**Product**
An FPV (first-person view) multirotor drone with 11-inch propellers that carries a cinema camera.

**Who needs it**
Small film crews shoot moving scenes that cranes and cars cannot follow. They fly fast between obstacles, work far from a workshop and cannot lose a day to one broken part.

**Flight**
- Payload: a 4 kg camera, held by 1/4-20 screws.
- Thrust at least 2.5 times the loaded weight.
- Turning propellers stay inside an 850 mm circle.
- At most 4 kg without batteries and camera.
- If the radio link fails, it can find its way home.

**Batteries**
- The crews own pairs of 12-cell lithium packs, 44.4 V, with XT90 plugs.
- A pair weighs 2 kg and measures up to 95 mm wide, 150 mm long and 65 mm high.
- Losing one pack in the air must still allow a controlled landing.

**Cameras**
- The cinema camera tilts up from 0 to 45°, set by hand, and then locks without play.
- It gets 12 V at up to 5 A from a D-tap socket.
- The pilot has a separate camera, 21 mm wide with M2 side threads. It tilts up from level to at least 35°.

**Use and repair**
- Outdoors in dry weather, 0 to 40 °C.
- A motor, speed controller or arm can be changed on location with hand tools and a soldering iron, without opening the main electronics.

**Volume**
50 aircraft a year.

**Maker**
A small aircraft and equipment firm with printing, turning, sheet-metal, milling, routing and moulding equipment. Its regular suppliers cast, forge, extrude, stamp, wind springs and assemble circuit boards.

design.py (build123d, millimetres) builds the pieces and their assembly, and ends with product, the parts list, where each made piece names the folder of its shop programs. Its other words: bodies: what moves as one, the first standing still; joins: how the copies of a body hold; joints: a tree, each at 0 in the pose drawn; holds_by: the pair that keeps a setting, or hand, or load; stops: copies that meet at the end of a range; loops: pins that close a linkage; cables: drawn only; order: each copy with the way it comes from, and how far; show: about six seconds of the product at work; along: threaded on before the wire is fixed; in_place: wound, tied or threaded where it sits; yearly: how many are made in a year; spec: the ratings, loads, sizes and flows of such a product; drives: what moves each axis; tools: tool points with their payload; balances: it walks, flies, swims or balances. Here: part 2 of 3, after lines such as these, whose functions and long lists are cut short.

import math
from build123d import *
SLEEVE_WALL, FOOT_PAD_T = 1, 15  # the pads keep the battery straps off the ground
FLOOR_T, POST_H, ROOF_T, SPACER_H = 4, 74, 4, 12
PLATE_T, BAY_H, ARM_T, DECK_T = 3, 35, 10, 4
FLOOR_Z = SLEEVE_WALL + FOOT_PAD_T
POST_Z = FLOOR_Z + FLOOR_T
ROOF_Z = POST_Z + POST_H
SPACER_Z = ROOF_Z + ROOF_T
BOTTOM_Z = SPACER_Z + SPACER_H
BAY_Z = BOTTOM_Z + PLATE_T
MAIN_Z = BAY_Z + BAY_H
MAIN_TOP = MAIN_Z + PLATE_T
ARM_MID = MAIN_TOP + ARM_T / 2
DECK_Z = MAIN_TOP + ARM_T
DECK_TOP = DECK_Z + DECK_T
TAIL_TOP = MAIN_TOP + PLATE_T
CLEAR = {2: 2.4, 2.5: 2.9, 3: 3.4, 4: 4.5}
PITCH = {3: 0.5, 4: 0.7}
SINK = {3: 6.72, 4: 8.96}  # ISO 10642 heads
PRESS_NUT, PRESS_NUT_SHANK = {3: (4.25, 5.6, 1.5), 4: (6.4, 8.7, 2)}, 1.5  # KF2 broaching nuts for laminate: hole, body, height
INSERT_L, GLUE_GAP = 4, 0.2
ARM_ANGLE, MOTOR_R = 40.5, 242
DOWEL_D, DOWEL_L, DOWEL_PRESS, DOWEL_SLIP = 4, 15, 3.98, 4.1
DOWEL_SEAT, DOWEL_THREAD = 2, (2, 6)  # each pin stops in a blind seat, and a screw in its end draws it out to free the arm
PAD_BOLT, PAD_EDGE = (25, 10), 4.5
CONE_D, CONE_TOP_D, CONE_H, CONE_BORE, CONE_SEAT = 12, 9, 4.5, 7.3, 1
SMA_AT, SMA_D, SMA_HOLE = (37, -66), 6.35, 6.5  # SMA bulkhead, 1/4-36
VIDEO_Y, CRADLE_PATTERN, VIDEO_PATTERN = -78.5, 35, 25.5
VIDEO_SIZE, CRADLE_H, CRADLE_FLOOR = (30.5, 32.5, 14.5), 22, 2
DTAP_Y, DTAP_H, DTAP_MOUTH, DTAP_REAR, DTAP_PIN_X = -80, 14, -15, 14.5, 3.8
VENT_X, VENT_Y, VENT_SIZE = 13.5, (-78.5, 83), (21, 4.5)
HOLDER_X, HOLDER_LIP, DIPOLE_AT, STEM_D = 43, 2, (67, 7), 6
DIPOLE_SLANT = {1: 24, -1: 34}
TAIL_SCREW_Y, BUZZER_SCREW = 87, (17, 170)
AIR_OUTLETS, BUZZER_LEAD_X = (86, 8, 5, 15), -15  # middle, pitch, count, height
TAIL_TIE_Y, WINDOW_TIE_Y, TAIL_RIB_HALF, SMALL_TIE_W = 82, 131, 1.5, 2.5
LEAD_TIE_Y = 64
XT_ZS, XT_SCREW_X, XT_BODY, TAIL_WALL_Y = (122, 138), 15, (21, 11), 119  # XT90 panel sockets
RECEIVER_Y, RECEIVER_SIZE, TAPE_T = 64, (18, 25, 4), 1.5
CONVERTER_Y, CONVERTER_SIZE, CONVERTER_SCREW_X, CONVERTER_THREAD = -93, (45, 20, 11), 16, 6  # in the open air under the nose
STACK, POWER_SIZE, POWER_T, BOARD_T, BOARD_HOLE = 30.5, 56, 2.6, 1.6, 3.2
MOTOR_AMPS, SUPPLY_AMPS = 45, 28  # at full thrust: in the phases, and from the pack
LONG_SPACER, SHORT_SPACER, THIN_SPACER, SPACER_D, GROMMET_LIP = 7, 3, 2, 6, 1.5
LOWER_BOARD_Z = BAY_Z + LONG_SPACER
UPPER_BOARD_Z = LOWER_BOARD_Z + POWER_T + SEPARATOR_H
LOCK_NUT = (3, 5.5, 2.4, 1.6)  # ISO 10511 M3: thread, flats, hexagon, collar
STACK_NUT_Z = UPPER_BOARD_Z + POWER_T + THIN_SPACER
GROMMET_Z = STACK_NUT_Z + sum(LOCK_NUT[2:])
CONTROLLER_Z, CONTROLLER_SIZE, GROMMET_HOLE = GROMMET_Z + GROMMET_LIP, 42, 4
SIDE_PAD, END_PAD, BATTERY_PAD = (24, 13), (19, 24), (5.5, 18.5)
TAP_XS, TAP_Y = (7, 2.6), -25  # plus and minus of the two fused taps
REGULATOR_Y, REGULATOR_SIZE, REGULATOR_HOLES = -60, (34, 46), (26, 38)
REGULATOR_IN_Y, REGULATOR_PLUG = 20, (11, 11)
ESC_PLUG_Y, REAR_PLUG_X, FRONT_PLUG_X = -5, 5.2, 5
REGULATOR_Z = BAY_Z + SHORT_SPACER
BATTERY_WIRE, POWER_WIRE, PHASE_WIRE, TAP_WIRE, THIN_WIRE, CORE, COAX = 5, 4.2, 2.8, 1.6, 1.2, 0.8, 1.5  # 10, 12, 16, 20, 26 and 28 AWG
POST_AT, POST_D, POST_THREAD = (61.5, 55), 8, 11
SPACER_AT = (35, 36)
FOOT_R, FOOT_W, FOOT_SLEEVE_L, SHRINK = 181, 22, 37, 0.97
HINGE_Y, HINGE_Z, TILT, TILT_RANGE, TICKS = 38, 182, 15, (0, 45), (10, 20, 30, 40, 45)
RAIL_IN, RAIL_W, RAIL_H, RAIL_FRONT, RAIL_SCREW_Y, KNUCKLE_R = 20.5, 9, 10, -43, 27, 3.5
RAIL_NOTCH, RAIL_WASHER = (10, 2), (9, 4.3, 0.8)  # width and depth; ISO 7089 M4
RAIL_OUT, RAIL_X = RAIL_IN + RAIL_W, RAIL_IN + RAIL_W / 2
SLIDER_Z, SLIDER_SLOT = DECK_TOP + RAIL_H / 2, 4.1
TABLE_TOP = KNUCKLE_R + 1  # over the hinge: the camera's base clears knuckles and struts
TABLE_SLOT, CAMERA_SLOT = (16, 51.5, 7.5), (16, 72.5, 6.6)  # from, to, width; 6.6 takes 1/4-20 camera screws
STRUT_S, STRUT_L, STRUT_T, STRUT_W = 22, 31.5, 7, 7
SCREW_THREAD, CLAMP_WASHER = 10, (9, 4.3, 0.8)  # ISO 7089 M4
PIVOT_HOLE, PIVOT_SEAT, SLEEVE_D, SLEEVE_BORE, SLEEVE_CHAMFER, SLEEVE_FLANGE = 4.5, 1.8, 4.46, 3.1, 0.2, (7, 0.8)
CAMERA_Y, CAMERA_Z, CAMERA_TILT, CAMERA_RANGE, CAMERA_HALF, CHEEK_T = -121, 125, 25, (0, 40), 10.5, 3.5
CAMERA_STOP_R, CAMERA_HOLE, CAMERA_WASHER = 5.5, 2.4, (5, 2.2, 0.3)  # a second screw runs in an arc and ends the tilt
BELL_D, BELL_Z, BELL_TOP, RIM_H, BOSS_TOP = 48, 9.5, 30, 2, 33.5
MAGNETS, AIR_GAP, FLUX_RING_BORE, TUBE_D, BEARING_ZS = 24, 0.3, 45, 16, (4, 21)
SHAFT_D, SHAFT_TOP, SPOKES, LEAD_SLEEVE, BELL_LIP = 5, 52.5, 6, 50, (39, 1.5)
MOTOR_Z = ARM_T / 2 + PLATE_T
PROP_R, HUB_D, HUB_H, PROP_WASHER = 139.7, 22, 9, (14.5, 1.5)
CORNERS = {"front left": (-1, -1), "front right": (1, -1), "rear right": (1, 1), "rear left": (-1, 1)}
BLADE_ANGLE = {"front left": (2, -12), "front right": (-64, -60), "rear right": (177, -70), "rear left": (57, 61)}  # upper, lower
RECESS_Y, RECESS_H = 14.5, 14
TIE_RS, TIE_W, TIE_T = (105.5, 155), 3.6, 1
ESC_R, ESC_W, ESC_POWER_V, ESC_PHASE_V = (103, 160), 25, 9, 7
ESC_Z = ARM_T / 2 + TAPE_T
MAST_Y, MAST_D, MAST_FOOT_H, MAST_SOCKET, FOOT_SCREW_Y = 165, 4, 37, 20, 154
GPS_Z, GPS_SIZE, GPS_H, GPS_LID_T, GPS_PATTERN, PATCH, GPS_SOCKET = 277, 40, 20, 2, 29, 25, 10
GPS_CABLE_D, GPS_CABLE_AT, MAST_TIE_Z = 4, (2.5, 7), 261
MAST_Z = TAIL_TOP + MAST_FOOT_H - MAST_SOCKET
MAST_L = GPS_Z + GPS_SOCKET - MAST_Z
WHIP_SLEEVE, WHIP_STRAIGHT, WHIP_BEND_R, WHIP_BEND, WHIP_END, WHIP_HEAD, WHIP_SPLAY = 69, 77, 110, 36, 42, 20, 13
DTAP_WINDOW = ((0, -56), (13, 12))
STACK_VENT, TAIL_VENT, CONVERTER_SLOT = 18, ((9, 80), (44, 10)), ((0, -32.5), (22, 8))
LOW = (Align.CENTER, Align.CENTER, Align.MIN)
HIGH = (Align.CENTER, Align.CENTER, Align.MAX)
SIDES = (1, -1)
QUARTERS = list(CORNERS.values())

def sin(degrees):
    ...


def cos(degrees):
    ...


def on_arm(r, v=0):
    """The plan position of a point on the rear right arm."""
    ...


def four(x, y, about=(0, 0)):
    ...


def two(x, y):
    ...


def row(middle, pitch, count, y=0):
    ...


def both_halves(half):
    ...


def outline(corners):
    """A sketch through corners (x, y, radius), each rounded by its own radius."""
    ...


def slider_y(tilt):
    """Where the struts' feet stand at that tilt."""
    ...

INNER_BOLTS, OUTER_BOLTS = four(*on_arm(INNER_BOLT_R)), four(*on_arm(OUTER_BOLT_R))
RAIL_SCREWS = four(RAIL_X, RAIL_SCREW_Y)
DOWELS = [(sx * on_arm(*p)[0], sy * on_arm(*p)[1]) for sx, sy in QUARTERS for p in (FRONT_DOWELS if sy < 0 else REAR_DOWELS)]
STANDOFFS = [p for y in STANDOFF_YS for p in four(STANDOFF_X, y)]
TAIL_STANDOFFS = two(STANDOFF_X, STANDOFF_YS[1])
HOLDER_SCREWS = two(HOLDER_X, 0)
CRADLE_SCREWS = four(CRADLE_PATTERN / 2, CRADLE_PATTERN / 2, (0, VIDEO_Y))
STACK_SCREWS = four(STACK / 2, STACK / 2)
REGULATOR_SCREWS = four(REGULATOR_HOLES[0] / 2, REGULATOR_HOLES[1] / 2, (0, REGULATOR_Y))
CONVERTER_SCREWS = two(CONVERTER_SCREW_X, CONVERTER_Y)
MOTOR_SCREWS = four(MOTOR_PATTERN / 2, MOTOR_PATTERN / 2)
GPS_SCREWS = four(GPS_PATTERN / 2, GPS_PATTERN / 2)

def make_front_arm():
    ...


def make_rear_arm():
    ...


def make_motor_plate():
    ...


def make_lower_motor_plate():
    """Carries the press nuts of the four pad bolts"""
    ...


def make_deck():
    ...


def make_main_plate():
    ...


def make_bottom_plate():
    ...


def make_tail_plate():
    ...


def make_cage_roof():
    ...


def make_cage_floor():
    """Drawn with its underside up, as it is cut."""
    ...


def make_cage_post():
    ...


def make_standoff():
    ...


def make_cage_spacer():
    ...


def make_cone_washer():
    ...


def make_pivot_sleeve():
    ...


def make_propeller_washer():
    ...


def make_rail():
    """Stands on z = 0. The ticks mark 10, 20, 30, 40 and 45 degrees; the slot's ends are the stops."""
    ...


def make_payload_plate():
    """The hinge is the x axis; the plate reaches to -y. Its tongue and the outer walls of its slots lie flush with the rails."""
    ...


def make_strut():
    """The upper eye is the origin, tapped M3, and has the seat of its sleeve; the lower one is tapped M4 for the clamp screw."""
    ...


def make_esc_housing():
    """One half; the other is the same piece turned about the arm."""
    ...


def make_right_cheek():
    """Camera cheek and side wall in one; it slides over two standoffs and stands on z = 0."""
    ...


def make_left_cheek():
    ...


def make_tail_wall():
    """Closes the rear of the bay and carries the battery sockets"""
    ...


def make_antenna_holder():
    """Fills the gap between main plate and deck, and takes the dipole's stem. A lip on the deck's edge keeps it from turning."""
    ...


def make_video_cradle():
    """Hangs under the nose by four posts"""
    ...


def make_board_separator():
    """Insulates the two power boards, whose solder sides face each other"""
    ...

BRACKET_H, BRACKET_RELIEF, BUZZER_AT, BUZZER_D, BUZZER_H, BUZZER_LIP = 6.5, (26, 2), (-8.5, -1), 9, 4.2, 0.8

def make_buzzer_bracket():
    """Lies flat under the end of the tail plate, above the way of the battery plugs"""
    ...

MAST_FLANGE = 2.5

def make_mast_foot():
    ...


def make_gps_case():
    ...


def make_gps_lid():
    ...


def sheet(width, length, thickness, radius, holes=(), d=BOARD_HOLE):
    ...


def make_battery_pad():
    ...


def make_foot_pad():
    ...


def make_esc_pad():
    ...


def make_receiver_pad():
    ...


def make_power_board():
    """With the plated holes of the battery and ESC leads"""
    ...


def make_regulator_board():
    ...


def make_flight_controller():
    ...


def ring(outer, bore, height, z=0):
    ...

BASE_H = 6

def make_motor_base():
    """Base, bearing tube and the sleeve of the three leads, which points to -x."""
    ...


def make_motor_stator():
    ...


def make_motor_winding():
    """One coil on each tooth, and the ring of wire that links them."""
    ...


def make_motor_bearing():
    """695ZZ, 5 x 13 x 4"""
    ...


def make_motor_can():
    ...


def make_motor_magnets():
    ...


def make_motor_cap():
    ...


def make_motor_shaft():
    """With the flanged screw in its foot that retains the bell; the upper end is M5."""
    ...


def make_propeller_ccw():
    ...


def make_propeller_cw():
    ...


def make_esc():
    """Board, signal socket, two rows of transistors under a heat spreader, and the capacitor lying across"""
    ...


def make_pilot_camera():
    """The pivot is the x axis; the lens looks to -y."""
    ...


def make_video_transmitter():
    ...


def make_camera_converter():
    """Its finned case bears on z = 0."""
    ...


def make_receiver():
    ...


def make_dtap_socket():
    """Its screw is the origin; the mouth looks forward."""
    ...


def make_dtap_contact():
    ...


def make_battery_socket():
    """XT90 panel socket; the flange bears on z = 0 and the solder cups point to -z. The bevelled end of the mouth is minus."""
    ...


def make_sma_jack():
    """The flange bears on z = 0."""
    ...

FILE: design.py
def make_video_antenna():
    """SMA plug in a sleeve, braided whip bent toward +y, and the radome."""
    with BuildPart() as part:
        with BuildLine(Plane.YZ) as path:
            Line((0, WHIP_SLEEVE - 1), (0, WHIP_STRAIGHT))
            bend = JernArc((0, WHIP_STRAIGHT), (0, 1), WHIP_BEND_R, -WHIP_BEND)
            PolarLine(bend @ 1, WHIP_END, 90 - WHIP_BEND)
        with BuildSketch(Plane.XY.offset(WHIP_SLEEVE - 1)):
            Circle(3)
        sweep(path=path.wire())
        with BuildSketch(Plane.XZ):
            Polygon((0, 0), (4.6, 0), (4.6, 10), (4, 13), (3.9, 24), (3.6, WHIP_SLEEVE), (0, WHIP_SLEEVE), align=None)
        revolve()
        tip = Plane(path.wire() @ 1, z_dir=path.wire() % 1)
        with Locations(tip):
            Cone(3, 4.5, 6, align=HIGH)
            Cone(5, 6.5, WHIP_HEAD, align=LOW)
            with Locations((0, 0, 5)):
                with PolarLocations(5.2, 6):
                    Cylinder(1.6, WHIP_HEAD - 5, align=LOW)
        Hole(SMA_D / 2, 8)
    return part.part


def make_control_antenna():
    with BuildPart(mode=Mode.PRIVATE) as element:
        with BuildSketch(Plane.XY):
            Polygon((0, 0), (2.7, 0), (2.7, 12), (2, 14), (1.7, 22), (0.75, 22), (0.75, 69), (1.5, 69), (1.5, 82), (0, 82), align=None)
        revolve(axis=Axis.Y)
    with BuildPart() as part:
        with Locations((-4.5, 0, 0)):
            Cylinder(STEM_D / 2, 16, rotation=(0, 90, 0))
        with BuildSketch(Plane.YZ.offset(1.5)):
            RectangleRounded(18, 11, 4)
        extrude(amount=4.5)
        with Locations(Rot(0, 0, 0), Rot(0, 0, 171)):
            add(element.part)
    return part.part


def make_gps_mast():
    with BuildPart() as part:
        Cylinder(MAST_D / 2, MAST_L, align=LOW)
    return part.part


def make_gps_board():
    with BuildPart() as part:
        add(sheet(GPS_SIZE - 4, GPS_SIZE - 4, BOARD_T, 3, GPS_SCREWS, CLEAR[2.5]))
        with Locations((0, -4, 0)):
            Box(16, 12, 2.5, align=HIGH)
        with Locations(GPS_CABLE_AT):
            Box(10, 5, 4, align=HIGH)
    return part.part


def make_gps_patch():
    with BuildPart() as part:
        add(sheet(PATCH, PATCH, 3.6, 3))
        with Locations((2, 0, 3.6)):
            Cone(2.2, 1.4, 0.4, align=LOW)
    return part.part


def make_buzzer():
    with BuildPart() as part:
        Cylinder(BUZZER_D / 2, BUZZER_H, align=LOW)
        Hole(1, 1.5)
    return part.part


def make_foot_sleeve():
    with BuildPart() as part:
        with BuildSketch(Plane.YZ):
            RectangleRounded(FOOT_W + 2 * SLEEVE_WALL, FLOOR_T + FOOT_PAD_T + 2 * SLEEVE_WALL, SLEEVE_WALL)
            Rectangle(FOOT_W * SHRINK, FLOOR_T * SHRINK + FOOT_PAD_T, mode=Mode.SUBTRACT)
        extrude(amount=-FOOT_SLEEVE_L)
    return part.part


def make_housing_tie():
    with BuildPart() as part:
        with BuildSketch(Plane.YZ):
            RectangleRounded(2 * (RECESS_Y + TIE_T), ARM_T + 2 * TIE_T, TIE_T)
            Rectangle(2 * RECESS_Y, ARM_T, mode=Mode.SUBTRACT)
        extrude(amount=TIE_W / 2, both=True)
        with Locations((0, -RECESS_Y - 1.5, 0)):
            Box(TIE_W + 1, 3, 5)
    return part.part


def make_mast_tie():
    """Round the mast, at the origin, and the GPS lead beside it."""
    with BuildPart() as part:
        with BuildSketch():
            with Locations((MAST_D / 2 + 0.15, 0)):
                SlotCenterToCenter(MAST_D + 0.3, MAST_D + 2)
            Circle(MAST_D / 2, mode=Mode.SUBTRACT)
            with Locations((MAST_D / 2 + 1.2, 0)):
                SlotCenterToCenter(2.2, MAST_D + 0.3, mode=Mode.SUBTRACT)
            with Locations((MAST_D / 2, -MAST_D)):
                Rectangle(4, 3)
        extrude(amount=SMALL_TIE_W)
    return part.part


def make_tail_tie():
    """Through the right vent, round the main plate's edge and over the GPS lead."""
    inner, outer, top = VENT_X + VENT_SIZE[1] / 2, 28.2, 10.5
    loop = Plane.XZ * outline([(inner, 0, 0.05), (outer, 0, 0.05), (outer, PLATE_T + 0.5, 1), (23, top, 2), (17.5, top, 2), (inner, PLATE_T + 0.5, 1)])
    with BuildPart() as part:
        extrude(offset(loop, TIE_T, mode=Mode.PRIVATE), SMALL_TIE_W / 2, both=True)
        with Locations((inner - 0.5, 0, top - 2)):
            Box(3, 4, 4)
        extrude(loop, SMALL_TIE_W, both=True, mode=Mode.SUBTRACT)
    return part.part


def make_window_tie():
    """Round the rib in the tail plate's window and the GPS lead on it."""
    rib, right, top = TAIL_RIB_HALF + 0.02, 5, PLATE_T + GPS_CABLE_D + 0.7
    loop = Plane.XZ * outline([(-rib, 0, 0.05), (rib, 0, 0.05), (right, PLATE_T + 0.5, 2), (right, top, 2), (0, top, 2), (-rib, PLATE_T, 2)])
    with BuildPart() as part:
        extrude(offset(loop, TIE_T, mode=Mode.PRIVATE), SMALL_TIE_W / 2, both=True)
        with Locations((right + 1.5, 0, PLATE_T + 1)):
            Box(3, 4, 4)
        extrude(loop, SMALL_TIE_W, both=True, mode=Mode.SUBTRACT)
    return part.part


def make_lead_tie():
    """Round the four battery leads and the rib between the bottom plate's vents"""
    rib, half, top = TAIL_VENT[0][0] - TAIL_VENT[1][1] / 2, BATTERY_PAD[0] + BATTERY_WIRE / 2, PLATE_T + 2 * BATTERY_WIRE
    loop = Plane.XZ * outline(both_halves([(rib + 0.05, 0, 0.05), (half, PLATE_T + 1, 2), (half, top, 2)]))
    with BuildPart() as part:
        extrude(offset(loop, TIE_T, mode=Mode.PRIVATE), TIE_W / 2, both=True)
        with Locations((0, 0, top)):
            Box(5, TIE_W + 1, 3, align=LOW)
        extrude(loop, TIE_W, both=True, mode=Mode.SUBTRACT)
    return part.part


def make_grommet():
    with BuildPart() as part:
        add(ring(6.5, 3, 2 * GROMMET_LIP + BOARD_T))
        add(ring(7, GROMMET_HOLE, BOARD_T, GROMMET_LIP), mode=Mode.SUBTRACT)
    return part.part


# ---------------------------------------------------------------- standard parts
CAP_HEAD = {2: (3.8, 2, 1.5), 2.5: (4.5, 2.5, 2), 3: (5.5, 3, 2.5), 4: (7, 4, 3)}  # diameter, height, key
BUTTON_HEAD = {2.5: (4.7, 1.4, 1.5), 3: (5.7, 1.65, 2), 4: (7.6, 2.2, 2.5)}


def screw(d, length, head, key, top):
    """A shank under a head of that half profile, with its hexagon socket."""
    with BuildPart() as part:
        with BuildSketch(Plane.XZ):
            Polygon((0, -length), (0.39 * d, -length), (d / 2, 0.12 * d - length), *head, (0, top), align=None)
        revolve()
        with BuildSketch(Plane.XY.offset(top)):
            RegularPolygon(key / 2, 6, major_radius=False)
        extrude(amount=-0.4 * d, mode=Mode.SUBTRACT)
    return part.part


def cap_screw(d, length):
    head, h, key = CAP_HEAD[d]
    return screw(d, length, [(d / 2, 0), (head / 2, 0), (head / 2, 0.9 * h), (0.45 * head, h)], key, h)


def button_screw(d, length):
    head, h, key = BUTTON_HEAD[d]
    return screw(d, length, [(d / 2, 0), (head / 2, 0), (head / 2, 0.15 * h), (0.45 * head, 0.45 * h), (0.35 * head, 0.8 * h), (0.22 * head, h)], key, h)


def sunk_screw(d, length):
    return screw(d, length, [(d / 2, (d - SINK[d]) / 2), (SINK[d] / 2, 0)], BUTTON_HEAD[d][2], 0)


def nut(d, flats, height, collar=0):
    with BuildPart() as part:
        with BuildSketch():
            RegularPolygon(flats / 2, 6, major_radius=False)
        extrude(amount=height)
        if collar:
            with Locations((0, 0, height)):
                Cone(0.47 * flats, 0.4 * flats, collar, align=LOW)
        Hole(d / 2)
    return part.part


def press_nut(d):
    shank, body, height = PRESS_NUT[d]
    with BuildPart() as part:
        Cylinder(body / 2, height, align=LOW)
        Cylinder(shank / 2, PRESS_NUT_SHANK, align=HIGH)
        Hole(d / 2)
    return part.part


def insert(d):
    return ring(d + 1, d, INSERT_L, -INSERT_L)


def make_dowel():
    with BuildPart() as part:
        Cylinder(DOWEL_D / 2, DOWEL_L, align=LOW)
        chamfer(part.edges().filter_by(GeomType.CIRCLE), 0.4)
        with Locations((0, 0, DOWEL_L)):
            Hole(DOWEL_THREAD[0] / 2, DOWEL_THREAD[1])
    return part.part


# ---------------------------------------------------------------- places
DOWN = Rot(180, 0, 0)
OVER = Rot(0, 180, 0)


def at(points, z, turn=Location()):
    return [Pos(x, y, z) * turn for x, y in points]


def heading(sx, sy):
    return math.degrees(math.atan2(sy * sin(ARM_ANGLE), sx * cos(ARM_ANGLE)))


def outward(side, x, y, z):
    """A screw's place with its head toward that side."""
    return Pos(side * x, y, z) * Rot(0, side * 90, 0)


ARMS = {name: Pos(0, 0, ARM_MID) * Rot(0, 0, heading(*signs)) for name, signs in CORNERS.items()}
FLAT_ARMS = [ARMS[name] * (Location() if sx == sy else DOWN) for name, (sx, sy) in CORNERS.items()]
ROTORS = [(f"{level} {name}", name, up) for name in CORNERS for level, up in (("upper", 1), ("lower", -1))]
FACES = [ARMS[name] * (Location() if up > 0 else DOWN) for _, name, up in ROTORS]
MOTORS = [face * Pos(MOTOR_R, 0, MOTOR_Z) for face in FACES]
SPINS = [-CORNERS[name][0] * CORNERS[name][1] * up for _, name, up in ROTORS]  # 1 is anticlockwise from above
PROPS = [Pos((motor * Pos(0, 0, BOSS_TOP + HUB_H / 2)).position) * Rot(0, 0, BLADE_ANGLE[name][up < 0]) for motor, (_, name, up) in zip(MOTORS, ROTORS)]
TABLE = Pos(0, HINGE_Y, HINGE_Z) * Rot(-TILT, 0, 0)
PIVOT_Y, PIVOT_Z = HINGE_Y - STRUT_S * cos(TILT), HINGE_Z + STRUT_S * sin(TILT)
SLIDER_Y = slider_y(TILT)
STRUTS = [Location(Plane((side * (RAIL_IN - STRUT_T / 2), PIVOT_Y, PIVOT_Z), x_dir=(0, SLIDER_Y - PIVOT_Y, SLIDER_Z - PIVOT_Z), z_dir=(side, 0, 0))) for side in SIDES]
PIVOTS = [outward(side, RAIL_OUT + SLEEVE_FLANGE[1], y, z) for y, z in ((HINGE_Y, HINGE_Z), (PIVOT_Y, PIVOT_Z)) for side in SIDES]
RAIL_SEAT_Z = DECK_TOP + RAIL_H - RAIL_NOTCH[1]
CLAMPS = [outward(side, RAIL_OUT, SLIDER_Y, SLIDER_Z) for side in SIDES]
SOCKETS = [Pos(0, TAIL_WALL_Y, z) * Rot(-90, 0, turn) for z, turn in zip(XT_ZS, (0, 180))]  # each with plus on the side of its board's plus
DIPOLES = [Pos(side * DIPOLE_AT[0], DIPOLE_AT[1], ARM_MID) * Rot(0, 0, 90 - 90 * side) * Rot(DIPOLE_SLANT[side], 0, 0) for side in SIDES]
CAMERA = Pos(0, CAMERA_Y, CAMERA_Z) * Rot(-CAMERA_TILT, 0, 0)
CAMERA_SEATS = [CAMERA * outward(side, CAMERA_HALF + CHEEK_T, 0, z) for side in SIDES for z in (0, -CAMERA_STOP_R)]
CRADLE_Z = MAIN_Z - CRADLE_H
BRACKET = Pos(0, BUZZER_SCREW[1], MAIN_TOP - BRACKET_H)
GPS = Pos(0, MAST_Y, GPS_Z)
MAST_TIE_TURN = math.degrees(math.atan2(*GPS_CABLE_AT[::-1]))

if __name__ == "__main__":
    def copies(piece, places):
        return [place * piece for place in places]

    def each(places, points, z=0, turn=Location()):
        return [place * spot for place in places for spot in at(points, z, turn)]

    one = [(0, 0)]
    assembly = Compound(children=[
        Pos(0, 0, MAIN_Z) * make_main_plate(),  # Main plate-1
        Pos(0, 0, DECK_Z) * make_deck(),  # Deck-1
        *copies(make_front_arm(), FLAT_ARMS[:2]),  # Front arm
        *copies(make_rear_arm(), FLAT_ARMS[2:]),  # Rear arm
        *copies(make_dowel(), at(DOWELS, MAIN_TOP - DOWEL_SEAT)),  # Dowel
        *copies(press_nut(4), at(INNER_BOLTS + OUTER_BOLTS + RAIL_SCREWS, MAIN_Z, DOWN) + at(four(*SPACER_AT), BAY_Z)),  # Press nut M4
        *copies(press_nut(3), at(HOLDER_SCREWS + [(0, TAIL_SCREW_Y)], MAIN_Z, DOWN)),  # Press nut M3
        *copies(make_cone_washer(), at(OUTER_BOLTS, DECK_TOP)),  # Cone washer
        *copies(cap_screw(4, 20), at(INNER_BOLTS, DECK_TOP) + at(OUTER_BOLTS, DECK_TOP + CONE_SEAT)),  # Arm bolt
        *copies(make_antenna_holder(), [Pos(0, 0, ARM_MID), Pos(0, 0, ARM_MID) * OVER]),  # Antenna holder
        *copies(cap_screw(3, 20), at(HOLDER_SCREWS, DECK_TOP)),  # Holder screw
        *copies(make_control_antenna(), DIPOLES),  # Control antenna
        *copies(make_standoff(), at(STANDOFFS, BAY_Z)),  # Standoff
        *copies(cap_screw(3, 12), [Pos(*p, TAIL_TOP if p in TAIL_STANDOFFS else MAIN_TOP) for p in STANDOFFS] + at(STANDOFFS, BOTTOM_Z, DOWN)),  # Standoff screw
        Pos(0, 0, BOTTOM_Z) * make_bottom_plate(),  # Bottom plate-1
        Pos(0, 0, BAY_Z) * make_right_cheek(),  # Right cheek-1
        Pos(0, 0, BAY_Z) * make_left_cheek(),  # Left cheek-1
        CAMERA * make_pilot_camera(),  # Pilot camera-1
        *copies(ring(*CAMERA_WASHER), CAMERA_SEATS),  # Camera washer
        *copies(cap_screw(2, 8), each(CAMERA_SEATS, one, CAMERA_WASHER[2])),  # Camera screw
        *copies(cap_screw(2, 8), at(CRADLE_SCREWS, MAIN_TOP)),  # Cradle screw
        Pos(0, VIDEO_Y, CRADLE_Z) * make_video_cradle(),  # Video cradle-1
        *copies(insert(2), at(CRADLE_SCREWS, MAIN_Z)),  # Insert M2
        Pos(0, VIDEO_Y, CRADLE_Z + CRADLE_FLOOR) * make_video_transmitter(),  # Video transmitter-1
        *copies(cap_screw(2, 6), at(four(VIDEO_PATTERN / 2, VIDEO_PATTERN / 2, (0, VIDEO_Y)), CRADLE_Z, DOWN)),  # Transmitter screw
        *copies(make_sma_jack(), at(two(*SMA_AT), MAIN_Z)),  # SMA jack
        *copies(nut(SMA_D, 8, 2.5), at(two(*SMA_AT), MAIN_TOP)),  # SMA nut
        *copies(make_video_antenna(), [Pos(s * SMA_AT[0], SMA_AT[1], MAIN_TOP + 3) * Rot(0, 0, -s * WHIP_SPLAY) for s in SIDES]),  # Video antenna
        Pos(0, DTAP_Y, MAIN_TOP) * make_dtap_socket(),  # Camera socket-1
        *copies(make_dtap_contact(), at(two(DTAP_PIN_X, DTAP_Y + DTAP_MOUTH), MAIN_TOP + DTAP_H / 2, Rot(-90, 0, 0))),  # Socket contact
        Pos(0, DTAP_Y, MAIN_TOP + DTAP_H - 3) * cap_screw(2.5, 18),  # Socket screw-1
        Pos(0, DTAP_Y, MAIN_Z) * DOWN * nut(2.5, 5, 2, 0.75),  # Socket nut-1
        Pos(0, RECEIVER_Y, MAIN_Z) * DOWN * make_receiver_pad(),  # Receiver pad-1
        Pos(0, RECEIVER_Y, MAIN_Z - TAPE_T) * DOWN * make_receiver(),  # Receiver-1
        Pos(0, 0, BAY_Z) * make_tail_wall(),  # Tail wall-1
        *copies(make_battery_socket(), SOCKETS),  # Battery socket
        *copies(insert(3), each(SOCKETS, two(XT_SCREW_X, 0)) + at(two(*BUZZER_SCREW), MAIN_TOP) + at([(0, MAST_Y)], TAIL_TOP, DOWN)),  # Insert M3
        *copies(button_screw(3, 8), each(SOCKETS, two(XT_SCREW_X, 0), 2.5) + at(two(*BUZZER_SCREW), TAIL_TOP) + at([(0, MAST_Y)], MAIN_TOP, DOWN)),  # Tail screw
        *copies(make_power_board(), [Pos(0, 0, LOWER_BOARD_Z + POWER_T) * OVER, Pos(0, 0, UPPER_BOARD_Z)]),  # Power board
        Pos(0, 0, CONTROLLER_Z) * make_flight_controller(),  # Flight controller-1
        Pos(0, REGULATOR_Y, REGULATOR_Z) * make_regulator_board(),  # Regulator board-1
        Pos(0, CONVERTER_Y, BOTTOM_Z) * DOWN * make_camera_converter(),  # Camera converter-1
        *copies(button_screw(3, 8), at(CONVERTER_SCREWS, BAY_Z)),  # Converter screw
        Pos(0, 0, LOWER_BOARD_Z + POWER_T) * make_board_separator(),  # Board separator-1
        *copies(ring(SPACER_D, BOARD_HOLE, LONG_SPACER), at(STACK_SCREWS, BAY_Z)),  # Long spacer
        *copies(ring(SPACER_D, BOARD_HOLE, SHORT_SPACER), at(REGULATOR_SCREWS, BAY_Z)),  # Short spacer
        *copies(ring(SPACER_D, BOARD_HOLE, THIN_SPACER), at(STACK_SCREWS, UPPER_BOARD_Z + POWER_T)),  # Thin spacer
        *copies(nut(*LOCK_NUT), at(STACK_SCREWS, STACK_NUT_Z)),  # Stack nut
        *copies(make_grommet(), at(STACK_SCREWS, GROMMET_Z)),  # Grommet
        *copies(button_screw(3, 35), at(STACK_SCREWS, BOTTOM_Z, DOWN)),  # Stack screw
        *copies(button_screw(3, 14), at(REGULATOR_SCREWS, BOTTOM_Z, DOWN)),  # Regulator screw
        Pos(0, FOOT_SCREW_Y, TAIL_TOP + MAST_FLANGE) * button_screw(3, 12),  # Foot screw-1
        Pos(0, LEAD_TIE_Y, BOTTOM_Z) * make_lead_tie(),  # Lead tie-1
        *copies(nut(*LOCK_NUT), at(STACK_SCREWS, CONTROLLER_Z + BOARD_T + GROMMET_LIP) + at(REGULATOR_SCREWS, REGULATOR_Z + BOARD_T) + at([(0, FOOT_SCREW_Y)], MAIN_TOP, DOWN)),  # Lock nut M3
        Pos(0, 0, MAIN_TOP) * make_tail_plate(),  # Tail plate-1
        Pos(0, TAIL_SCREW_Y, TAIL_TOP) * cap_screw(3, 8),  # Tail plate screw-1
        BRACKET * make_buzzer_bracket(),  # Buzzer bracket-1
        BRACKET * Pos(*BUZZER_AT, BUZZER_LIP) * make_buzzer(),  # Buzzer-1
        Pos(0, MAST_Y, TAIL_TOP) * make_mast_foot(),  # Mast foot-1
        Pos(0, MAST_Y, MAST_Z) * make_gps_mast(),  # GPS mast-1
        Pos(0, MAST_Y, MAST_TIE_Z) * Rot(0, 0, MAST_TIE_TURN) * make_mast_tie(),  # Mast tie-1
        Pos(0, TAIL_TIE_Y, MAIN_Z) * make_tail_tie(),  # Tail tie-1
        Pos(0, WINDOW_TIE_Y, MAIN_TOP) * make_window_tie(),  # Window tie-1
        GPS * make_gps_case(),  # GPS case-1
        *copies(insert(2.5), each([GPS], GPS_SCREWS, GPS_H - BOARD_T)),  # Case insert
        GPS * Pos(0, 0, GPS_H - BOARD_T) * make_gps_board(),  # GPS board-1
        GPS * Pos(0, 0, GPS_H) * make_gps_patch(),  # GPS patch-1
        GPS * Pos(0, 0, GPS_H) * make_gps_lid(),  # GPS lid-1
        *copies(button_screw(2.5, 8), each([GPS], GPS_SCREWS, GPS_H + GPS_LID_T)),  # Lid screw
        *copies(make_cage_spacer(), at(four(*SPACER_AT), SPACER_Z)),  # Cage spacer
        Pos(0, 0, ROOF_Z) * make_cage_roof(),  # Cage roof-1
        *copies(button_screw(4, 22), at(four(*SPACER_AT), ROOF_Z, DOWN)),  # Roof screw
        *copies(make_cage_post(), at(four(*POST_AT), POST_Z)),  # Cage post
        *copies(sunk_screw(4, 12), at(four(*POST_AT), SPACER_Z) + at(four(*POST_AT), FLOOR_Z, DOWN)),  # Post screw
        Pos(0, 0, POST_Z) * DOWN * make_cage_floor(),  # Cage floor-1
        Pos(0, 0, POST_Z) * make_battery_pad(),  # Battery pad-1
        *copies(make_foot_pad(), [Rot(0, 0, heading(*q)) * Pos(FOOT_R - FOOT_SLEEVE_L / 2, 0, FLOOR_Z - FOOT_PAD_T) for q in QUARTERS]),  # Foot pad
        *copies(make_foot_sleeve(), [Rot(0, 0, heading(*q)) * Pos(FOOT_R, 0, FLOOR_Z + (FLOOR_T - FOOT_PAD_T) / 2) for q in QUARTERS]),  # Foot sleeve
        *copies(make_rail(), at(two(RAIL_X, 0), DECK_TOP)),  # Rail
        *copies(ring(*RAIL_WASHER), at(RAIL_SCREWS, RAIL_SEAT_Z)),  # Rail washer
        *copies(button_screw(4, 30), at(RAIL_SCREWS, RAIL_SEAT_Z + RAIL_WASHER[2])),  # Rail screw
        TABLE * make_payload_plate(),  # Payload plate-1
        *copies(make_strut(), STRUTS),  # Strut
        *copies(make_pivot_sleeve(), each(PIVOTS, one, 0, DOWN)),  # Pivot sleeve
        *copies(button_screw(3, 16), PIVOTS),  # Pivot screw
        *copies(ring(*CLAMP_WASHER), CLAMPS),  # Clamp washer
        *copies(cap_screw(4, 20), each(CLAMPS, one, CLAMP_WASHER[2])),  # Clamp screw
        *copies(make_esc_pad(), each(FACES, [(sum(TIE_RS) / 2, 0)], ARM_T / 2)),  # ESC pad
        *copies(make_esc(), each(FACES, one, ESC_Z)),  # ESC
        *copies(make_esc_housing(), FACES),  # ESC housing
        *copies(make_housing_tie(), each(FLAT_ARMS, [(r, 0) for r in TIE_RS])),  # Housing tie
        *copies(make_motor_plate(), each(MOTORS[::2], one, 0, DOWN)),  # Motor plate
        *copies(make_lower_motor_plate(), each(MOTORS[1::2], one, 0, DOWN)),  # Lower motor plate
        *copies(sunk_screw(3, 8), each(MOTORS, MOTOR_SCREWS, -PLATE_T, DOWN)),  # Motor screw
        *copies(cap_screw(3, 20), each(MOTORS[::2], four(*PAD_BOLT))),  # Pad bolt
        *copies(press_nut(3), each(MOTORS[1::2], four(*PAD_BOLT))),  # Pad nut

        *copies(make_motor_base(), MOTORS),  # Motor base
        *copies(make_motor_stator(), MOTORS),  # Motor stator
        *copies(make_motor_winding(), MOTORS),  # Motor winding
        *copies(make_motor_bearing(), [m * Pos(0, 0, z) for m in MOTORS for z in BEARING_ZS]),  # Motor bearing
        *copies(make_motor_shaft(), MOTORS),  # Motor shaft
        *copies(make_motor_cap(), MOTORS),  # Motor cap
        *copies(make_motor_can(), MOTORS),  # Motor can
        *copies(make_motor_magnets(), MOTORS),  # Motor magnets
        *copies(make_propeller_ccw(), [p for p, spin in zip(PROPS, SPINS) if spin > 0]),  # Propeller CCW
        *copies(make_propeller_cw(), [p for p, spin in zip(PROPS, SPINS) if spin < 0]),  # Propeller CW
        *copies(make_propeller_washer(), each(MOTORS, one, BOSS_TOP + HUB_H)),  # Propeller washer
        *copies(nut(5, 8, 4.7, 1.5), each(MOTORS, one, BOSS_TOP + HUB_H + PROP_WASHER[1])),  # Propeller nut
    ])


# ---------------------------------------------------------------- wiring
def lead(d, colour, *corners):
    """A cable through those corners, each bent at a little over three diameters."""
    points = [Vector(c) for c in corners]
    ways = [(b - a).normalized() for a, b in zip(points, points[1:])]
    through = [(points[0], ways[0])]
    for corner, before, after in zip(points[1:], ways, ways[1:]):
        back = 3.2 * d * math.tan(math.radians(before.get_angle(after)) / 2)
        through += [(corner - before * back, before), (corner + after * back, after)]
    through.append((points[-1], ways[-1]))
    return {"d": d, "finish": f"{colour} rubber", "through": [["frame", [round(v, 2) for v in p], [round(v, 3) for v in w]] for p, w in through]}


def twisted(d, colours, *corners):
    """Two leads that wind once round each other along those corners. In the bay each is spliced to a thin tail of its JST SH plug."""
    points, pair = [Vector(c) for c in corners], []
    for colour, half in zip(colours, (0, 180)):
        spots = []
        for k, point in enumerate(points):
            way = (points[min(k + 1, len(points) - 1)] - points[max(k - 1, 0)]).normalized()
            across, turn = way.cross(Vector(0, 0, 1)).normalized(), half + 360 * k / (len(points) - 1)
            spots.append(point + (across * cos(turn) + way.cross(across) * sin(turn)) * (d / 2))
        splice = (spots[-4] + spots[-3]) / 2  # soldered and sleeved
        pair += [lead(d, colour, *spots[:-3], splice), lead(CORE, colour, splice, *spots[-3:])]
    return pair


RED, BLACK = "#e8452f", "black"
PAD_Z = {1: UPPER_BOARD_Z + POWER_T, -1: LOWER_BOARD_Z}
PLUG_AT, PLUG_Z = CONTROLLER_SIZE / 2, CONTROLLER_Z + BOARD_T + 1.5


def esc_leads(sx, sy, up):
    """Supply, signal and the three phases of one ESC."""
    def place(*points):
        return [(sx * x, sy * y, z) for x, y, z in points]

    def over(d):
        return ARM_MID + up * (ESC_Z + BOARD_T + d / 2)

    start, z, pad = ESC_R[0] + 2, over(POWER_WIRE), PAD_Z[up] + up * POWER_WIRE / 2
    pin = sy * ESC_PLUG_Y + 2 + up
    high = MAIN_Z - 1.4 + 0.6 * up  # the rear leads pass over the USB plug
    last = [(35 - up, pin, high)] * (sy > 0) + [(28, pin, PLUG_Z), (PLUG_AT, pin, PLUG_Z)]
    if up > 0:
        side = [(*on_arm(88, -12), z), (60, 28, ARM_MID), (44, SIDE_PAD[1], ARM_MID), (38, SIDE_PAD[1], pad)]
        end = [(52, 70, z), (51, 62, 138), (40, 46, pad), (END_PAD[0] + 1, 42, pad)]
        signal = [(*on_arm(94, -6), z), (*on_arm(84, -11), 158), (56, 29, 158), (40, 16, 158.5), (35, 13, high if sy > 0 else PLUG_Z), *last]
    else:
        side = [(*on_arm(88, -11), z - 1), (44, SIDE_PAD[1], pad)]
        end = [(*on_arm(86, 10), z - 3), (44, 47, pad + 2), (END_PAD[0], 45, pad)]
        signal = [(*on_arm(92, -4), z), (*on_arm(84, -7), 143), (38, 18, high) if sy > 0 else (46, 6, PLUG_Z), *last]
    colours = (BLACK, RED)[::sx * sy * up]
    leads = [lead(POWER_WIRE, colours[0], *place((*on_arm(start, -ESC_POWER_V), z), *side, (*SIDE_PAD, pad))),
             lead(POWER_WIRE, colours[1], *place((*on_arm(start, ESC_POWER_V), z), *end, (*END_PAD, pad))),
             *twisted(THIN_WIRE, ("white", RED), *place((*on_arm(ESC_R[0]), over(3)), *signal))]
    z, mouth = over(PHASE_WIRE), ARM_MID + up * MOTOR_Z
    for k in (-1, 0, 1):
        leads.append(lead(PHASE_WIRE, BLACK, *place((*on_arm(ESC_R[1] - 3, k * ESC_PHASE_V), z), (*on_arm(167, k * ESC_PHASE_V), z),
                                                    (*on_arm(180, k * PHASE_WIRE), mouth), (*on_arm(MOTOR_R - LEAD_SLEEVE, k * PHASE_WIRE), mouth))))
    return leads


def body_leads():
    leads, top = [], REGULATOR_Z + BOARD_T
    receiver_y, receiver_z = RECEIVER_Y - RECEIVER_SIZE[1] / 2, MAIN_Z - TAPE_T - 1.5
    for up, socket_z in zip((-1, 1), XT_ZS):
        z, tied = PAD_Z[up] + up * BATTERY_WIRE / 2, BAY_Z + BATTERY_WIRE * (1 + up / 2)
        for side in SIDES:
            x = side * BATTERY_PAD[0]
            leads.append(lead(BATTERY_WIRE, RED if side * up < 0 else BLACK, (x, BATTERY_PAD[1], z), (x, 36, z), (x, LEAD_TIE_Y - 8, tied), (x, LEAD_TIE_Y + 8, tied),
                              (x, 94, socket_z), (x, TAIL_WALL_Y - 18, socket_z)))
    slot_y, under, converter_rear = CONVERTER_SLOT[0][1], BOTTOM_Z - 4, CONVERTER_Y + CONVERTER_SIZE[1] / 2
    upper, lower, inlet = PAD_Z[1] + TAP_WIRE / 2, PAD_Z[-1] - TAP_WIRE / 2, REGULATOR_Y + REGULATOR_IN_Y
    for x, colour in zip(TAP_XS, (RED, BLACK)):
        leads += [lead(TAP_WIRE, colour, (-x, TAP_Y, upper), (-x, inlet, upper), (-x, inlet, top)),
                  lead(TAP_WIRE, colour, (x, TAP_Y, lower), (x, inlet, top + TAP_WIRE / 2)),
                  lead(TAP_WIRE, colour, (-x, TAP_Y, lower), (-x, slot_y, lower), (-x, slot_y, under), (-x, converter_rear, under))]
    for side, colour in zip(SIDES, (BLACK, RED)):
        x, y, z = side * TAP_WIRE / 2, DTAP_WINDOW[0][1], MAIN_TOP + DTAP_H / 2
        leads.append(lead(TAP_WIRE, colour, (x, converter_rear, under), (x, slot_y, under), (x, slot_y, PLUG_Z + 4), (x, y, PLUG_Z + 4), (x, y, z), (x, DTAP_Y + DTAP_REAR, z)))
        x = side * SMA_AT[0]
        leads.append(lead(COAX, BLACK, (x, SMA_AT[1], MAIN_Z - 8), (x, SMA_AT[1], 133), (side * 24, -68, 133), (side * VIDEO_SIZE[0] / 2, -68, 133)))
        y = DIPOLE_AT[1]
        leads.append(lead(COAX, BLACK, (side * (DIPOLE_AT[0] - 12.5), y, ARM_MID), (side * 44, y + 1, ARM_MID), (side * 41, y + 1, 144.5), (side * 25, 20, 144.5),
                          (side * 7.5, 36, receiver_z), (side * 7.5, receiver_y, receiver_z)))
    video_z, video_rear = CRADLE_Z + 8, VIDEO_Y + VIDEO_SIZE[1] / 2
    plug_x, plug_y, plug_z = REGULATOR_PLUG[0], REGULATOR_Y + REGULATOR_PLUG[1], top + 3
    camera = lead(COAX, BLACK, (7, -96, 119), (5, -85, 119), (5, -85, CRADLE_Z + CRADLE_FLOOR))
    camera["through"].insert(0, ["pilot camera", list((CAMERA * Pos(0, 14, 0)).position), [0, cos(CAMERA_TILT), -sin(CAMERA_TILT)]])
    gx, gy = GPS_CABLE_AT
    tx, ty, _ = (Pos(0, MAST_Y, 0) * Rot(0, 0, MAST_TIE_TURN) * Pos(MAST_D + 0.2, 0, 0)).position
    on_tail, on_main = TAIL_TOP + GPS_CABLE_D / 2 + 0.2, MAIN_TOP + GPS_CABLE_D / 2 + 1
    bx, by, bz = (BRACKET * Pos(*BUZZER_AT, BUZZER_LIP + BUZZER_H + THIN_WIRE / 2)).position
    return leads + [
        camera,
        lead(TAP_WIRE, BLACK, (plug_x, plug_y, plug_z), (plug_x, plug_y, video_z - 3), (plug_x, video_rear, video_z - 3)),
        lead(TAP_WIRE, BLACK, (7, video_rear, video_z + 2), (7, -45, video_z + 2), (FRONT_PLUG_X, -30, PLUG_Z), (FRONT_PLUG_X, -PLUG_AT, PLUG_Z)),
        lead(TAP_WIRE, BLACK, (-plug_x, plug_y, plug_z), (-plug_x, plug_y, PLUG_Z), (-FRONT_PLUG_X, -30, PLUG_Z), (-FRONT_PLUG_X, -PLUG_AT, PLUG_Z)),
        *[lead(CORE, colour, (x, receiver_y, receiver_z), (x, 50, receiver_z), (x, 44, PLUG_Z), (x, PLUG_AT, PLUG_Z))
          for (x, _), colour in zip(row(1 - REAR_PLUG_X, 1, 4), (RED, BLACK, "white", "yellow"))],
        lead(THIN_WIRE, BLACK, (bx, by, bz), (bx, by - 9, bz), (BUZZER_LEAD_X, 146, 146.8), (BUZZER_LEAD_X, 104, 146.8),
             (-14, 44, 142), (-2 - REAR_PLUG_X, 32, PLUG_Z), (-2 - REAR_PLUG_X, PLUG_AT, PLUG_Z)),
        lead(GPS_CABLE_D, "#34363b", (gx, MAST_Y + gy, GPS_Z + GPS_H - BOARD_T - 4), (gx, MAST_Y + gy, GPS_Z - 2), (tx, ty, MAST_TIE_Z + 5), (tx, ty, 230), (7, 164, 209), (15, 155, 189),
             (12, 147, 170), (2, 136, on_tail), (6, 116, on_tail), (18, 92, on_tail), (23.5, 71, on_main + 2), (0, 63, on_main),
             (0, 44, on_main), (1, 32, PLUG_Z + 1), (REAR_PLUG_X, PLUG_AT, PLUG_Z))]


# ---------------------------------------------------------------- the product
def named(piece, *numbers):
    return [f"{piece}-{n}" for n in numbers]


def span(piece, first, last):
    return named(piece, *range(first, last + 1))


def made(name, material, finish):
    return {name: {"folder": name.lower().replace(" ", "_"), "material": material, "finish": finish}}


def bought(name, what, finish, material, grams, **more):
    return {name: {"bought": what, "finish": finish, "material": material, "grams": grams, **more}}


def thread(d, pitch, start, end, male=False):
    return {"male": male, "d": d, "pitch": pitch, "from": list(start), "to": list(end)}


def put(copies, way, travel=40):
    return {"put": [copies] if isinstance(copies, str) else copies, "from": list(way), "travel": travel}


def group(name, first, *steps):
    return {"group": name, "steps": [{"put": [first] if isinstance(first, str) else first}, *steps]}


UP, BELOW, RIGHT, LEFT, AHEAD, BEHIND = (0, 0, 1), (0, 0, -1), (1, 0, 0), (-1, 0, 0), (0, -1, 0), (0, 1, 0)
TRUE_LAMINATE = "woven carbon-fibre epoxy plate, 50 GPa"
LAMINATE = "G10 laminate"
CARBON, ANODISED, NYLON = "#2c2e2f plastic", "#2a2c2f anodised", "#26282d plastic"
ALUMINIUM = "aluminium 6061-T6"
MOTOR = "brushless outrunner motor 4114, 450 rpm/V, 12S, 26 A lasting, 45 A peak"
GPS_UNIT, DTAP = "GPS and compass module 5 V, 25 mm patch", "D-tap socket 12 V 5 A"
PROPELLER_OF = [f"Propeller {'CCW' if spin > 0 else 'CW'}-{SPINS[:k + 1].count(spin)}" for k, spin in enumerate(SPINS)]
ARM_OF = ["Front arm-1", "Front arm-2", "Rear arm-1", "Rear arm-2"]
STATOR_PARTS = [[f"Motor {p}-{k}" for p in ("base", "stator", "winding")] + span("Motor bearing", 2 * k - 1, 2 * k) for k in range(1, 9)]
BELL_PARTS = [[f"Motor {p}-{k}" for p in ("shaft", "cap", "can", "magnets")] for k in range(1, 9)]
ROTOR_NAMES = [f"{name} rotor" for name, _, _ in ROTORS]


def drive_steps(n):
    """Motors and ESCs of arm number n, counted from 0. Each motor is screwed to its own plate; then four bolts go in from above, past the bell."""
    steps, four_of = [], (4 * n + 1, 4 * n + 4)
    for k, plate, way, nuts in ((2 * n + 1, "Motor plate", UP, []), (2 * n + 2, "Lower motor plate", BELOW, [put(span("Pad nut", *four_of), BELOW, 10)])):
        steps += [group(f"drive {k}", f"{plate}-{n + 1}", *nuts, put(STATOR_PARTS[k - 1] + BELL_PARTS[k - 1], way), put(span("Motor screw", 4 * k - 3, 4 * k), [-v for v in way])),
                  put(f"@drive {k}", way), put(f"ESC pad-{k}", way, 10), put(f"ESC-{k}", way, 30)]
    return steps + [put(span("Pad bolt", *four_of), UP, 60)]


def housing_steps(n):
    halves = [put(f"ESC housing-{k}", (FACES[k - 1] * Pos(0, 1, 0)).position - FACES[k - 1].position, 20) for k in (2 * n + 1, 2 * n + 2)]
    return halves + [{"put": span("Housing tie", 2 * n + 1, 2 * n + 2), "in_place": "tied"}]


product = {
    "name": "11-inch coaxial FPV camera drone",
    "yearly": 50,
    "pieces": {
        **{k: v for name in ("Main plate", "Deck", "Front arm", "Rear arm", "Bottom plate", "Tail plate", "Motor plate", "Lower motor plate", "Cage roof", "Cage floor")
           for k, v in made(name, LAMINATE, CARBON).items()},
        **{k: v for name in ("Rail", "Payload plate", "Strut", "Cone washer", "Standoff", "Cage spacer") for k, v in made(name, ALUMINIUM, ANODISED).items()},
        **{k: v for name in ("ESC housing", "Right cheek", "Left cheek", "Tail wall", "Antenna holder", "Video cradle", "Board separator", "Buzzer bracket", "Mast foot", "GPS case", "GPS lid")
           for k, v in made(name, "PA12", NYLON).items()},
        **made("Pivot sleeve", "brass C360", "brass"),
        **made("Cage post", ALUMINIUM, "aluminium"),
        **made("Propeller washer", ALUMINIUM, "#d23a30 anodised"),
        **made("Battery pad", "rubber", "black rubber"),
        **made("Foot pad", "rubber", "black rubber"),
        **made("ESC pad", "foam", "dark grey foam"),
        **made("Receiver pad", "foam", "dark grey foam"),
        **made("Power board", "FR4", "black plastic"),
        **made("Regulator board", "FR4", "green plastic"),
        **made("Flight controller", "FR4", "black plastic"),
        **bought("Motor base", MOTOR, "#1c1d20 anodised", ALUMINIUM, 15, threads=[thread(3, 0.5, (x, y, 0), (x, y, BASE_H)) for x, y in MOTOR_SCREWS]),
        **bought("Motor stator", MOTOR, "#4a4d3c paint", "electrical steel M270-35A", 48),
        **bought("Motor winding", MOTOR, "copper", "copper", 30),
        **bought("Motor bearing", MOTOR, "steel", "bearing steel 100Cr6", 2.5),
        **bought("Motor shaft", MOTOR, "stainless steel", "stainless steel 420", 7, threads=[thread(SHAFT_D, 0.8, (0, 0, SHAFT_TOP), (0, 0, BOSS_TOP + 7), True)]),
        **bought("Motor cap", MOTOR, "#c8382f anodised", "aluminium 7075-T6", 6),
        **bought("Motor can", MOTOR, "#1c1d20 paint", "mild steel S235", 22),
        **bought("Motor magnets", MOTOR, "nickel", "sintered steel", 19),
        **bought("Propeller CCW", "three-blade propeller 11 x 8, anticlockwise, 5 mm bore", "#24262a plastic", "PA6-GF30", 29),
        **bought("Propeller CW", "three-blade propeller 11 x 8, clockwise, 5 mm bore", "#24262a plastic", "PA6-GF30", 29),
        **bought("ESC", f"brushless motor driver (ESC) 12S 50.4 V 80 A, DShot with telemetry, supply current limited to {SUPPLY_AMPS} A", "#1b1c1e plastic", "FR4", 31),
        **bought("Pilot camera", "FPV camera, 21 mm, M2 side threads", "#202124 plastic", "PC", 9,
                 threads=[thread(2, 0.4, (s * CAMERA_HALF, 0, z), (s * (CAMERA_HALF - 5.5), 0, z)) for s in SIDES for z in (0, -CAMERA_STOP_R)]),
        **bought("Video transmitter", "digital video transmitter 5.8 GHz, 12 V 10 W", "#4b4e52 anodised", ALUMINIUM, 28,
                 threads=[thread(2, 0.4, (x, y, 0), (x, y, 5)) for x, y in four(VIDEO_PATTERN / 2, VIDEO_PATTERN / 2)]),
        **bought("Camera converter", "synchronous step-down converter (BEC), 100 V in, 12 V 5 A out, current-limited, finned case", "#1c1d20 anodised", ALUMINIUM, 24,
                 threads=[thread(3, 0.5, (x, y, 0), (x, y, CONVERTER_THREAD)) for x, y in two(CONVERTER_SCREW_X, 0)]),
        **bought("Receiver", "diversity radio receiver 900 MHz, 5 V", "green plastic", "FR4", 2),
        **bought("Control antenna", "T dipole antenna 900 MHz", "#1e1f22 plastic", "PVC", 4),
        **bought("Video antenna", "whip antenna 5.8 GHz, 200 mm, SMA", "#2f3130 plastic", "PC", 16, threads=[thread(SMA_D, 0.706, (0, 0, 0), (0, 0, 8))]),
        **bought("SMA jack", "SMA bulkhead jack with pigtail", "brass", "brass C360", 3, threads=[thread(SMA_D, 0.706, (0, 0, 11), (0, 0, 0), True)]),
        **bought("SMA nut", "nut 1/4-36 for SMA", "brass", "brass C360", 0.5, threads=[thread(SMA_D, 0.706, (0, 0, 0), (0, 0, 2.5))]),
        **bought("Camera socket", DTAP, "#24262a plastic", "PA6", 8),
        **bought("Socket contact", DTAP, "brass", "brass C360", 0.5),
        **bought("Battery socket", "XT90 panel connector 90 A, 120 A for seconds", "#e8b81c plastic", "PA6", 11),
        **bought("GPS mast", f"pultruded carbon-fibre rod {MAST_D} x {MAST_L}", CARBON, "carbon fibre", 2.3),
        **bought("GPS board", GPS_UNIT, "green plastic", "FR4", 7),
        **bought("GPS patch", GPS_UNIT, "#f1ebdf plastic", "ceramic", 9),
        **bought("Buzzer", "magnetic buzzer 5 V, 9 x 4.2", "black plastic", "PBT-GF30", 1),
        **bought("Foot sleeve", "heat-shrink sleeve 30 mm, 37 long", "#1d1e21 rubber", "rubber", 4),
        **bought("Housing tie", "cable tie 3.6 x 150", "black plastic", "PA6", 0.4),
        **bought("Mast tie", "cable tie 2.5 x 60", "black plastic", "PA6", 0.1),
        **bought("Lead tie", "cable tie 3.6 x 100", "black plastic", "PA6", 0.4),
        **bought("Tail tie", "cable tie 2.5 x 100", "black plastic", "PA6", 0.2),
        **bought("Window tie", "cable tie 2.5 x 60", "black plastic", "PA6", 0.1),
        **bought("Grommet", "silicone grommet M3 for a 4 mm hole", "blue rubber", "silicone", 0.1),
        **bought("Long spacer", "nylon spacer 6 x 3.2 x 7", "black plastic", "PA6", 0.2),
        **bought("Short spacer", "nylon spacer 6 x 3.2 x 3", "black plastic", "PA6", 0.1),
        **bought("Thin spacer", "nylon spacer 6 x 3.2 x 2", "black plastic", "PA6", 0.05),
        **bought("Dowel", f"dowel pin {DOWEL_D} m6 x {DOWEL_L}, tapped M{DOWEL_THREAD[0]} for drawing", "stainless steel", "stainless steel 420", 1.3),
        **{k: v for name, d, grams in (("Press nut M4", 4, 1), ("Press nut M3", 3, 0.3), ("Pad nut", 3, 0.3))
           for k, v in bought(name, f"knurled broaching nut KFS2-M{d}", "stainless steel", "stainless steel 303", grams,
                              threads=[thread(d, PITCH[d], (0, 0, PRESS_NUT[d][2]), (0, 0, -PRESS_NUT_SHANK))]).items()},
        **{name: {"bought": what, "finish": "stainless steel"} for name, what in {
            "Arm bolt": "ISO4762 M4x20 with thread lock", "Holder screw": "ISO4762 M3x20",
            "Standoff screw": "ISO4762 M3x12", "Camera screw": "ISO4762 M2x8", "Cradle screw": "ISO4762 M2x8", "Transmitter screw": "ISO4762 M2x6", "Socket screw": "ISO4762 M2.5x18",
            "Socket nut": "ISO10511 M2.5", "Stack nut": "ISO10511 M3", "Lock nut M3": "ISO10511 M3", "Tail plate screw": "ISO4762 M3x8", "Rail washer": "ISO7089 M4", "Rail screw": "ISO7380 M4x30",
            "Clamp screw": "ISO4762 M4x20", "Clamp washer": "ISO7089 M4", "Camera washer": "ISO7089 M2", "Pad bolt": "ISO4762 M3x20"}.items()},
        **{name: {"bought": what, "finish": "blackened steel"} for name, what in {
            "Tail screw": "ISO7380 M3x8", "Converter screw": "ISO7380 M3x8", "Stack screw": "ISO7380 M3x35", "Regulator screw": "ISO7380 M3x14", "Foot screw": "ISO7380 M3x12", "Lid screw": "ISO7380 M2.5x8", "Roof screw": "ISO7380 M4x22 with thread lock",
            "Post screw": "ISO10642 M4x12 with thread lock", "Pivot screw": "ISO7380 M3x16", "Motor screw": "ISO10642 M3x8", "Propeller nut": "ISO7040 M5"}.items()},
        "Insert M2": {"bought": "INSERT M2x4"}, "Insert M3": {"bought": "INSERT M3x4"}, "Case insert": {"bought": "INSERT M2.5x4"},
    },
    "bodies": {
        "frame": ["Main plate-1"],
        **{name: BELL_PARTS[k] + [PROPELLER_OF[k], f"Propeller washer-{k + 1}", f"Propeller nut-{k + 1}"] for k, name in enumerate(ROTOR_NAMES)},
        "payload plate": ["Payload plate-1", *span("Pivot screw", 1, 2), *span("Pivot sleeve", 1, 2)],
        "right strut": ["Strut-1", "Pivot sleeve-3", "Pivot screw-3", "Clamp washer-1", "Clamp screw-1"],
        "left strut": ["Strut-2", "Pivot sleeve-4", "Pivot screw-4", "Clamp washer-2", "Clamp screw-2"],
        "pilot camera": ["Pilot camera-1", *span("Camera screw", 1, 4), *span("Camera washer", 1, 4)],
    },
    # Screws in tapped metal, press nuts and inserts take medium threadlocker, and the pivot, clamp and camera screws, which are eased
    # to set the tilts, have a nylon patch; both are left off this list
    "joins": [
        # the press nuts' knurls cut into the laminate and are drawn plain
        *[[nut_name, "Main plate-1", "press"] for nut_name in span("Press nut M4", 1, 12) + span("Press nut M3", 1, 3)],
        *[[nut_name, "Bottom plate-1", "press"] for nut_name in span("Press nut M4", 13, 16)],
        *[[f"Pad nut-{k + 1}", f"Lower motor plate-{k // 4 + 1}", "press"] for k in range(16)],
        *[[f"Dowel-{k + 1}", ARM_OF[k // 2], "press"] for k in range(8)],
        # the inserts are knurled and melted in
        *[[name, "Video cradle-1", "press"] for name in span("Insert M2", 1, 4)],
        *[[name, host, "press"] for name, host in zip(span("Insert M3", 1, 7), ["Tail wall-1"] * 4 + ["Buzzer bracket-1"] * 2 + ["Mast foot-1"])],
        *[[name, "GPS case-1", "press"] for name in span("Case insert", 1, 4)],
        *[[f"Control antenna-{k}", f"Antenna holder-{k}", "glue"] for k in (1, 2)],
        *[[name, "Cage floor-1", "glue"] for name in span("Foot pad", 1, 4)],
        *[[f"Foot sleeve-{k}", other, "press"] for k in range(1, 5) for other in ("Cage floor-1", f"Foot pad-{k}")],  # shrunk on
        *[[f"ESC pad-{k + 1}", other, "glue"] for k in range(8) for other in (ARM_OF[k // 2], f"ESC-{k + 1}")],
        *[[f"Housing tie-{2 * n + j}", other, "tie"] for n in range(4) for j in (1, 2) for other in (ARM_OF[n], *span("ESC housing", 2 * n + 1, 2 * n + 2))],
        ["Receiver pad-1", "Main plate-1", "glue"], ["Receiver pad-1", "Receiver-1", "glue"], ["Battery pad-1", "Cage floor-1", "glue"],
        ["GPS mast-1", "Mast foot-1", "glue"], ["GPS mast-1", "GPS case-1", "glue"], ["Mast tie-1", "GPS mast-1", "tie"], ["Tail tie-1", "Main plate-1", "tie"], ["Lead tie-1", "Bottom plate-1", "tie"],
        ["Window tie-1", "Tail plate-1", "tie"], ["Buzzer-1", "Buzzer bracket-1", "glue"],
    ],
    "joints": [
        *[{"name": name, "type": "hinge", "on": "frame", "moves": name, "at": list(motor.position), "axis": [0, 0, spin]} for name, motor, spin in zip(ROTOR_NAMES, MOTORS, SPINS)],
        {"name": "payload tilt", "type": "hinge", "on": "frame", "moves": "payload plate", "at": [0, HINGE_Y, HINGE_Z], "axis": LEFT,
         "range": [t - TILT for t in TILT_RANGE], "holds_by": ["Strut-1", "Rail-1"]},  # both struts are clamped to their rails, and all four pivots clamp too
        *[{"name": f"{name} strut", "type": "hinge", "on": "payload plate", "moves": f"{name} strut", "at": list(place.position), "axis": RIGHT} for name, place in zip(("right", "left"), STRUTS)],
        {"name": "camera tilt", "type": "hinge", "on": "frame", "moves": "pilot camera", "at": [0, CAMERA_Y, CAMERA_Z], "axis": LEFT,
         "range": [t - CAMERA_TILT for t in CAMERA_RANGE], "holds_by": ["Pilot camera-1", "Right cheek-1"]},  # the four screws clamp both cheeks to it
    ],
    "loops": [{"between": ["frame", f"{name} strut"], "type": "slot", "at": [side * RAIL_X, SLIDER_Y, SLIDER_Z], "axis": RIGHT, "along": BEHIND} for name, side in zip(("right", "left"), SIDES)],
    "stops": [{"joint": "payload tilt", "at": t - TILT, "between": ["Clamp screw-1", "Rail-1"]} for t in TILT_RANGE] +
             [{"joint": "camera tilt", "at": t - CAMERA_TILT, "between": ["Camera screw-2", "Right cheek-1"]} for t in CAMERA_RANGE],
    # 450 rpm/V gives 0.021 N m an ampere. 45 A in the phases turn the propeller at 10,300 rpm: 43 N, and 69 N from the pair on an arm.
    # That is 1025 W at the shaft and, at 82%, 28 A from a pack of 44.4 V: the limit to which each ESC holds its supply current.
    # With 2 kg of packs and 4 kg of camera it hovers at 6,000 rpm and 0.32 N m, with nearly three times its weight to hand.
    "drives": [{"joint": name, "by": [f"Motor stator-{k + 1}", f"Motor magnets-{k + 1}"], "rated": 0.55, "peak": 0.95, "speed": 10300 * 6} for k, name in enumerate(ROTOR_NAMES)],
    "tools": [{"on": "Payload plate-1", "at": list((TABLE * Pos(0, -sum(CAMERA_SLOT[:2]) / 2, TABLE_TOP)).position), "payload_kg": 4}],
    "balances": True,  # it flies
    # 44.4 V (50.4 full), 2 x 22 A in the hover and 2 x 114 A for seconds (4 x 28 A and the taps): two 12-cell packs with anti-spark plugs,
    #   sold apart, as are their straps -> XT90 sockets (120 A for seconds) -> 10 AWG -> upper and lower power board.
    #   The fuse that each pack needs at its socket is still missing. Each board has a surge diode that clamps at 82 V; all that its taps feed bears 100 V.
    #   Each board -> four pairs of 12 AWG -> ESC (80 A) -> three phases of 16 AWG -> motor. The ESCs brake and read back-EMF.
    # Avionics, 0.4 A: a 3.15 A fuse on each power board -> 20 AWG -> a diode each on the regulator board, so that either pack alone keeps them alive.
    #   The two black leads make the grounds common.
    # 5 V, 1 A (0.7 A at most is drawn): its own step-down on the regulator board -> flight controller -> receiver, GPS and compass, buzzer. USB feeds it on the bench.
    # 12 V, 1 A (0.85 A drawn): 0.5 A fuse and a second step-down on the regulator board -> video transmitter, which feeds the pilot camera.
    # 12 V, 5 A: the lower power board's second 3.15 A fuse -> 20 AWG -> camera converter -> D-tap socket and nothing else.
    # 3.3 V, 0.6 A: on the flight controller, for its processor, gyroscope and barometer.
    # Each pack's volts reach the flight controller by a divider on the regulator board; each ESC sends its amperes back on its DShot lead.
    # Signals: flight controller -> one twisted pair, plugged at both ends, to each ESC; receiver <- two dipoles; pilot camera -> video transmitter -> two whips.
    # Plugs, JST SH on 28 AWG, differ wherever their pins do: video signals 3 ways, video supply 4, controller supply 5, GPS 6, receiver and buzzer 7, ESCs 8.
    # Stop: the radio's arming switch cuts all eight ESCs, and a lost link brings it home or cuts them; the XT90 plugs isolate.
    "cables": [c for sx, sy in QUARTERS for up in SIDES for c in esc_leads(sx, sy, up)] + body_leads(),
    "order": [
        {"put": ["Main plate-1"]},
        put(span("Press nut M4", 1, 4), BELOW, 10), put(span("Press nut M4", 5, 12) + span("Press nut M3", 1, 3), BELOW, 10),
        *[put(name, UP) for name in ARM_OF], put(span("Antenna holder", 1, 2), UP),
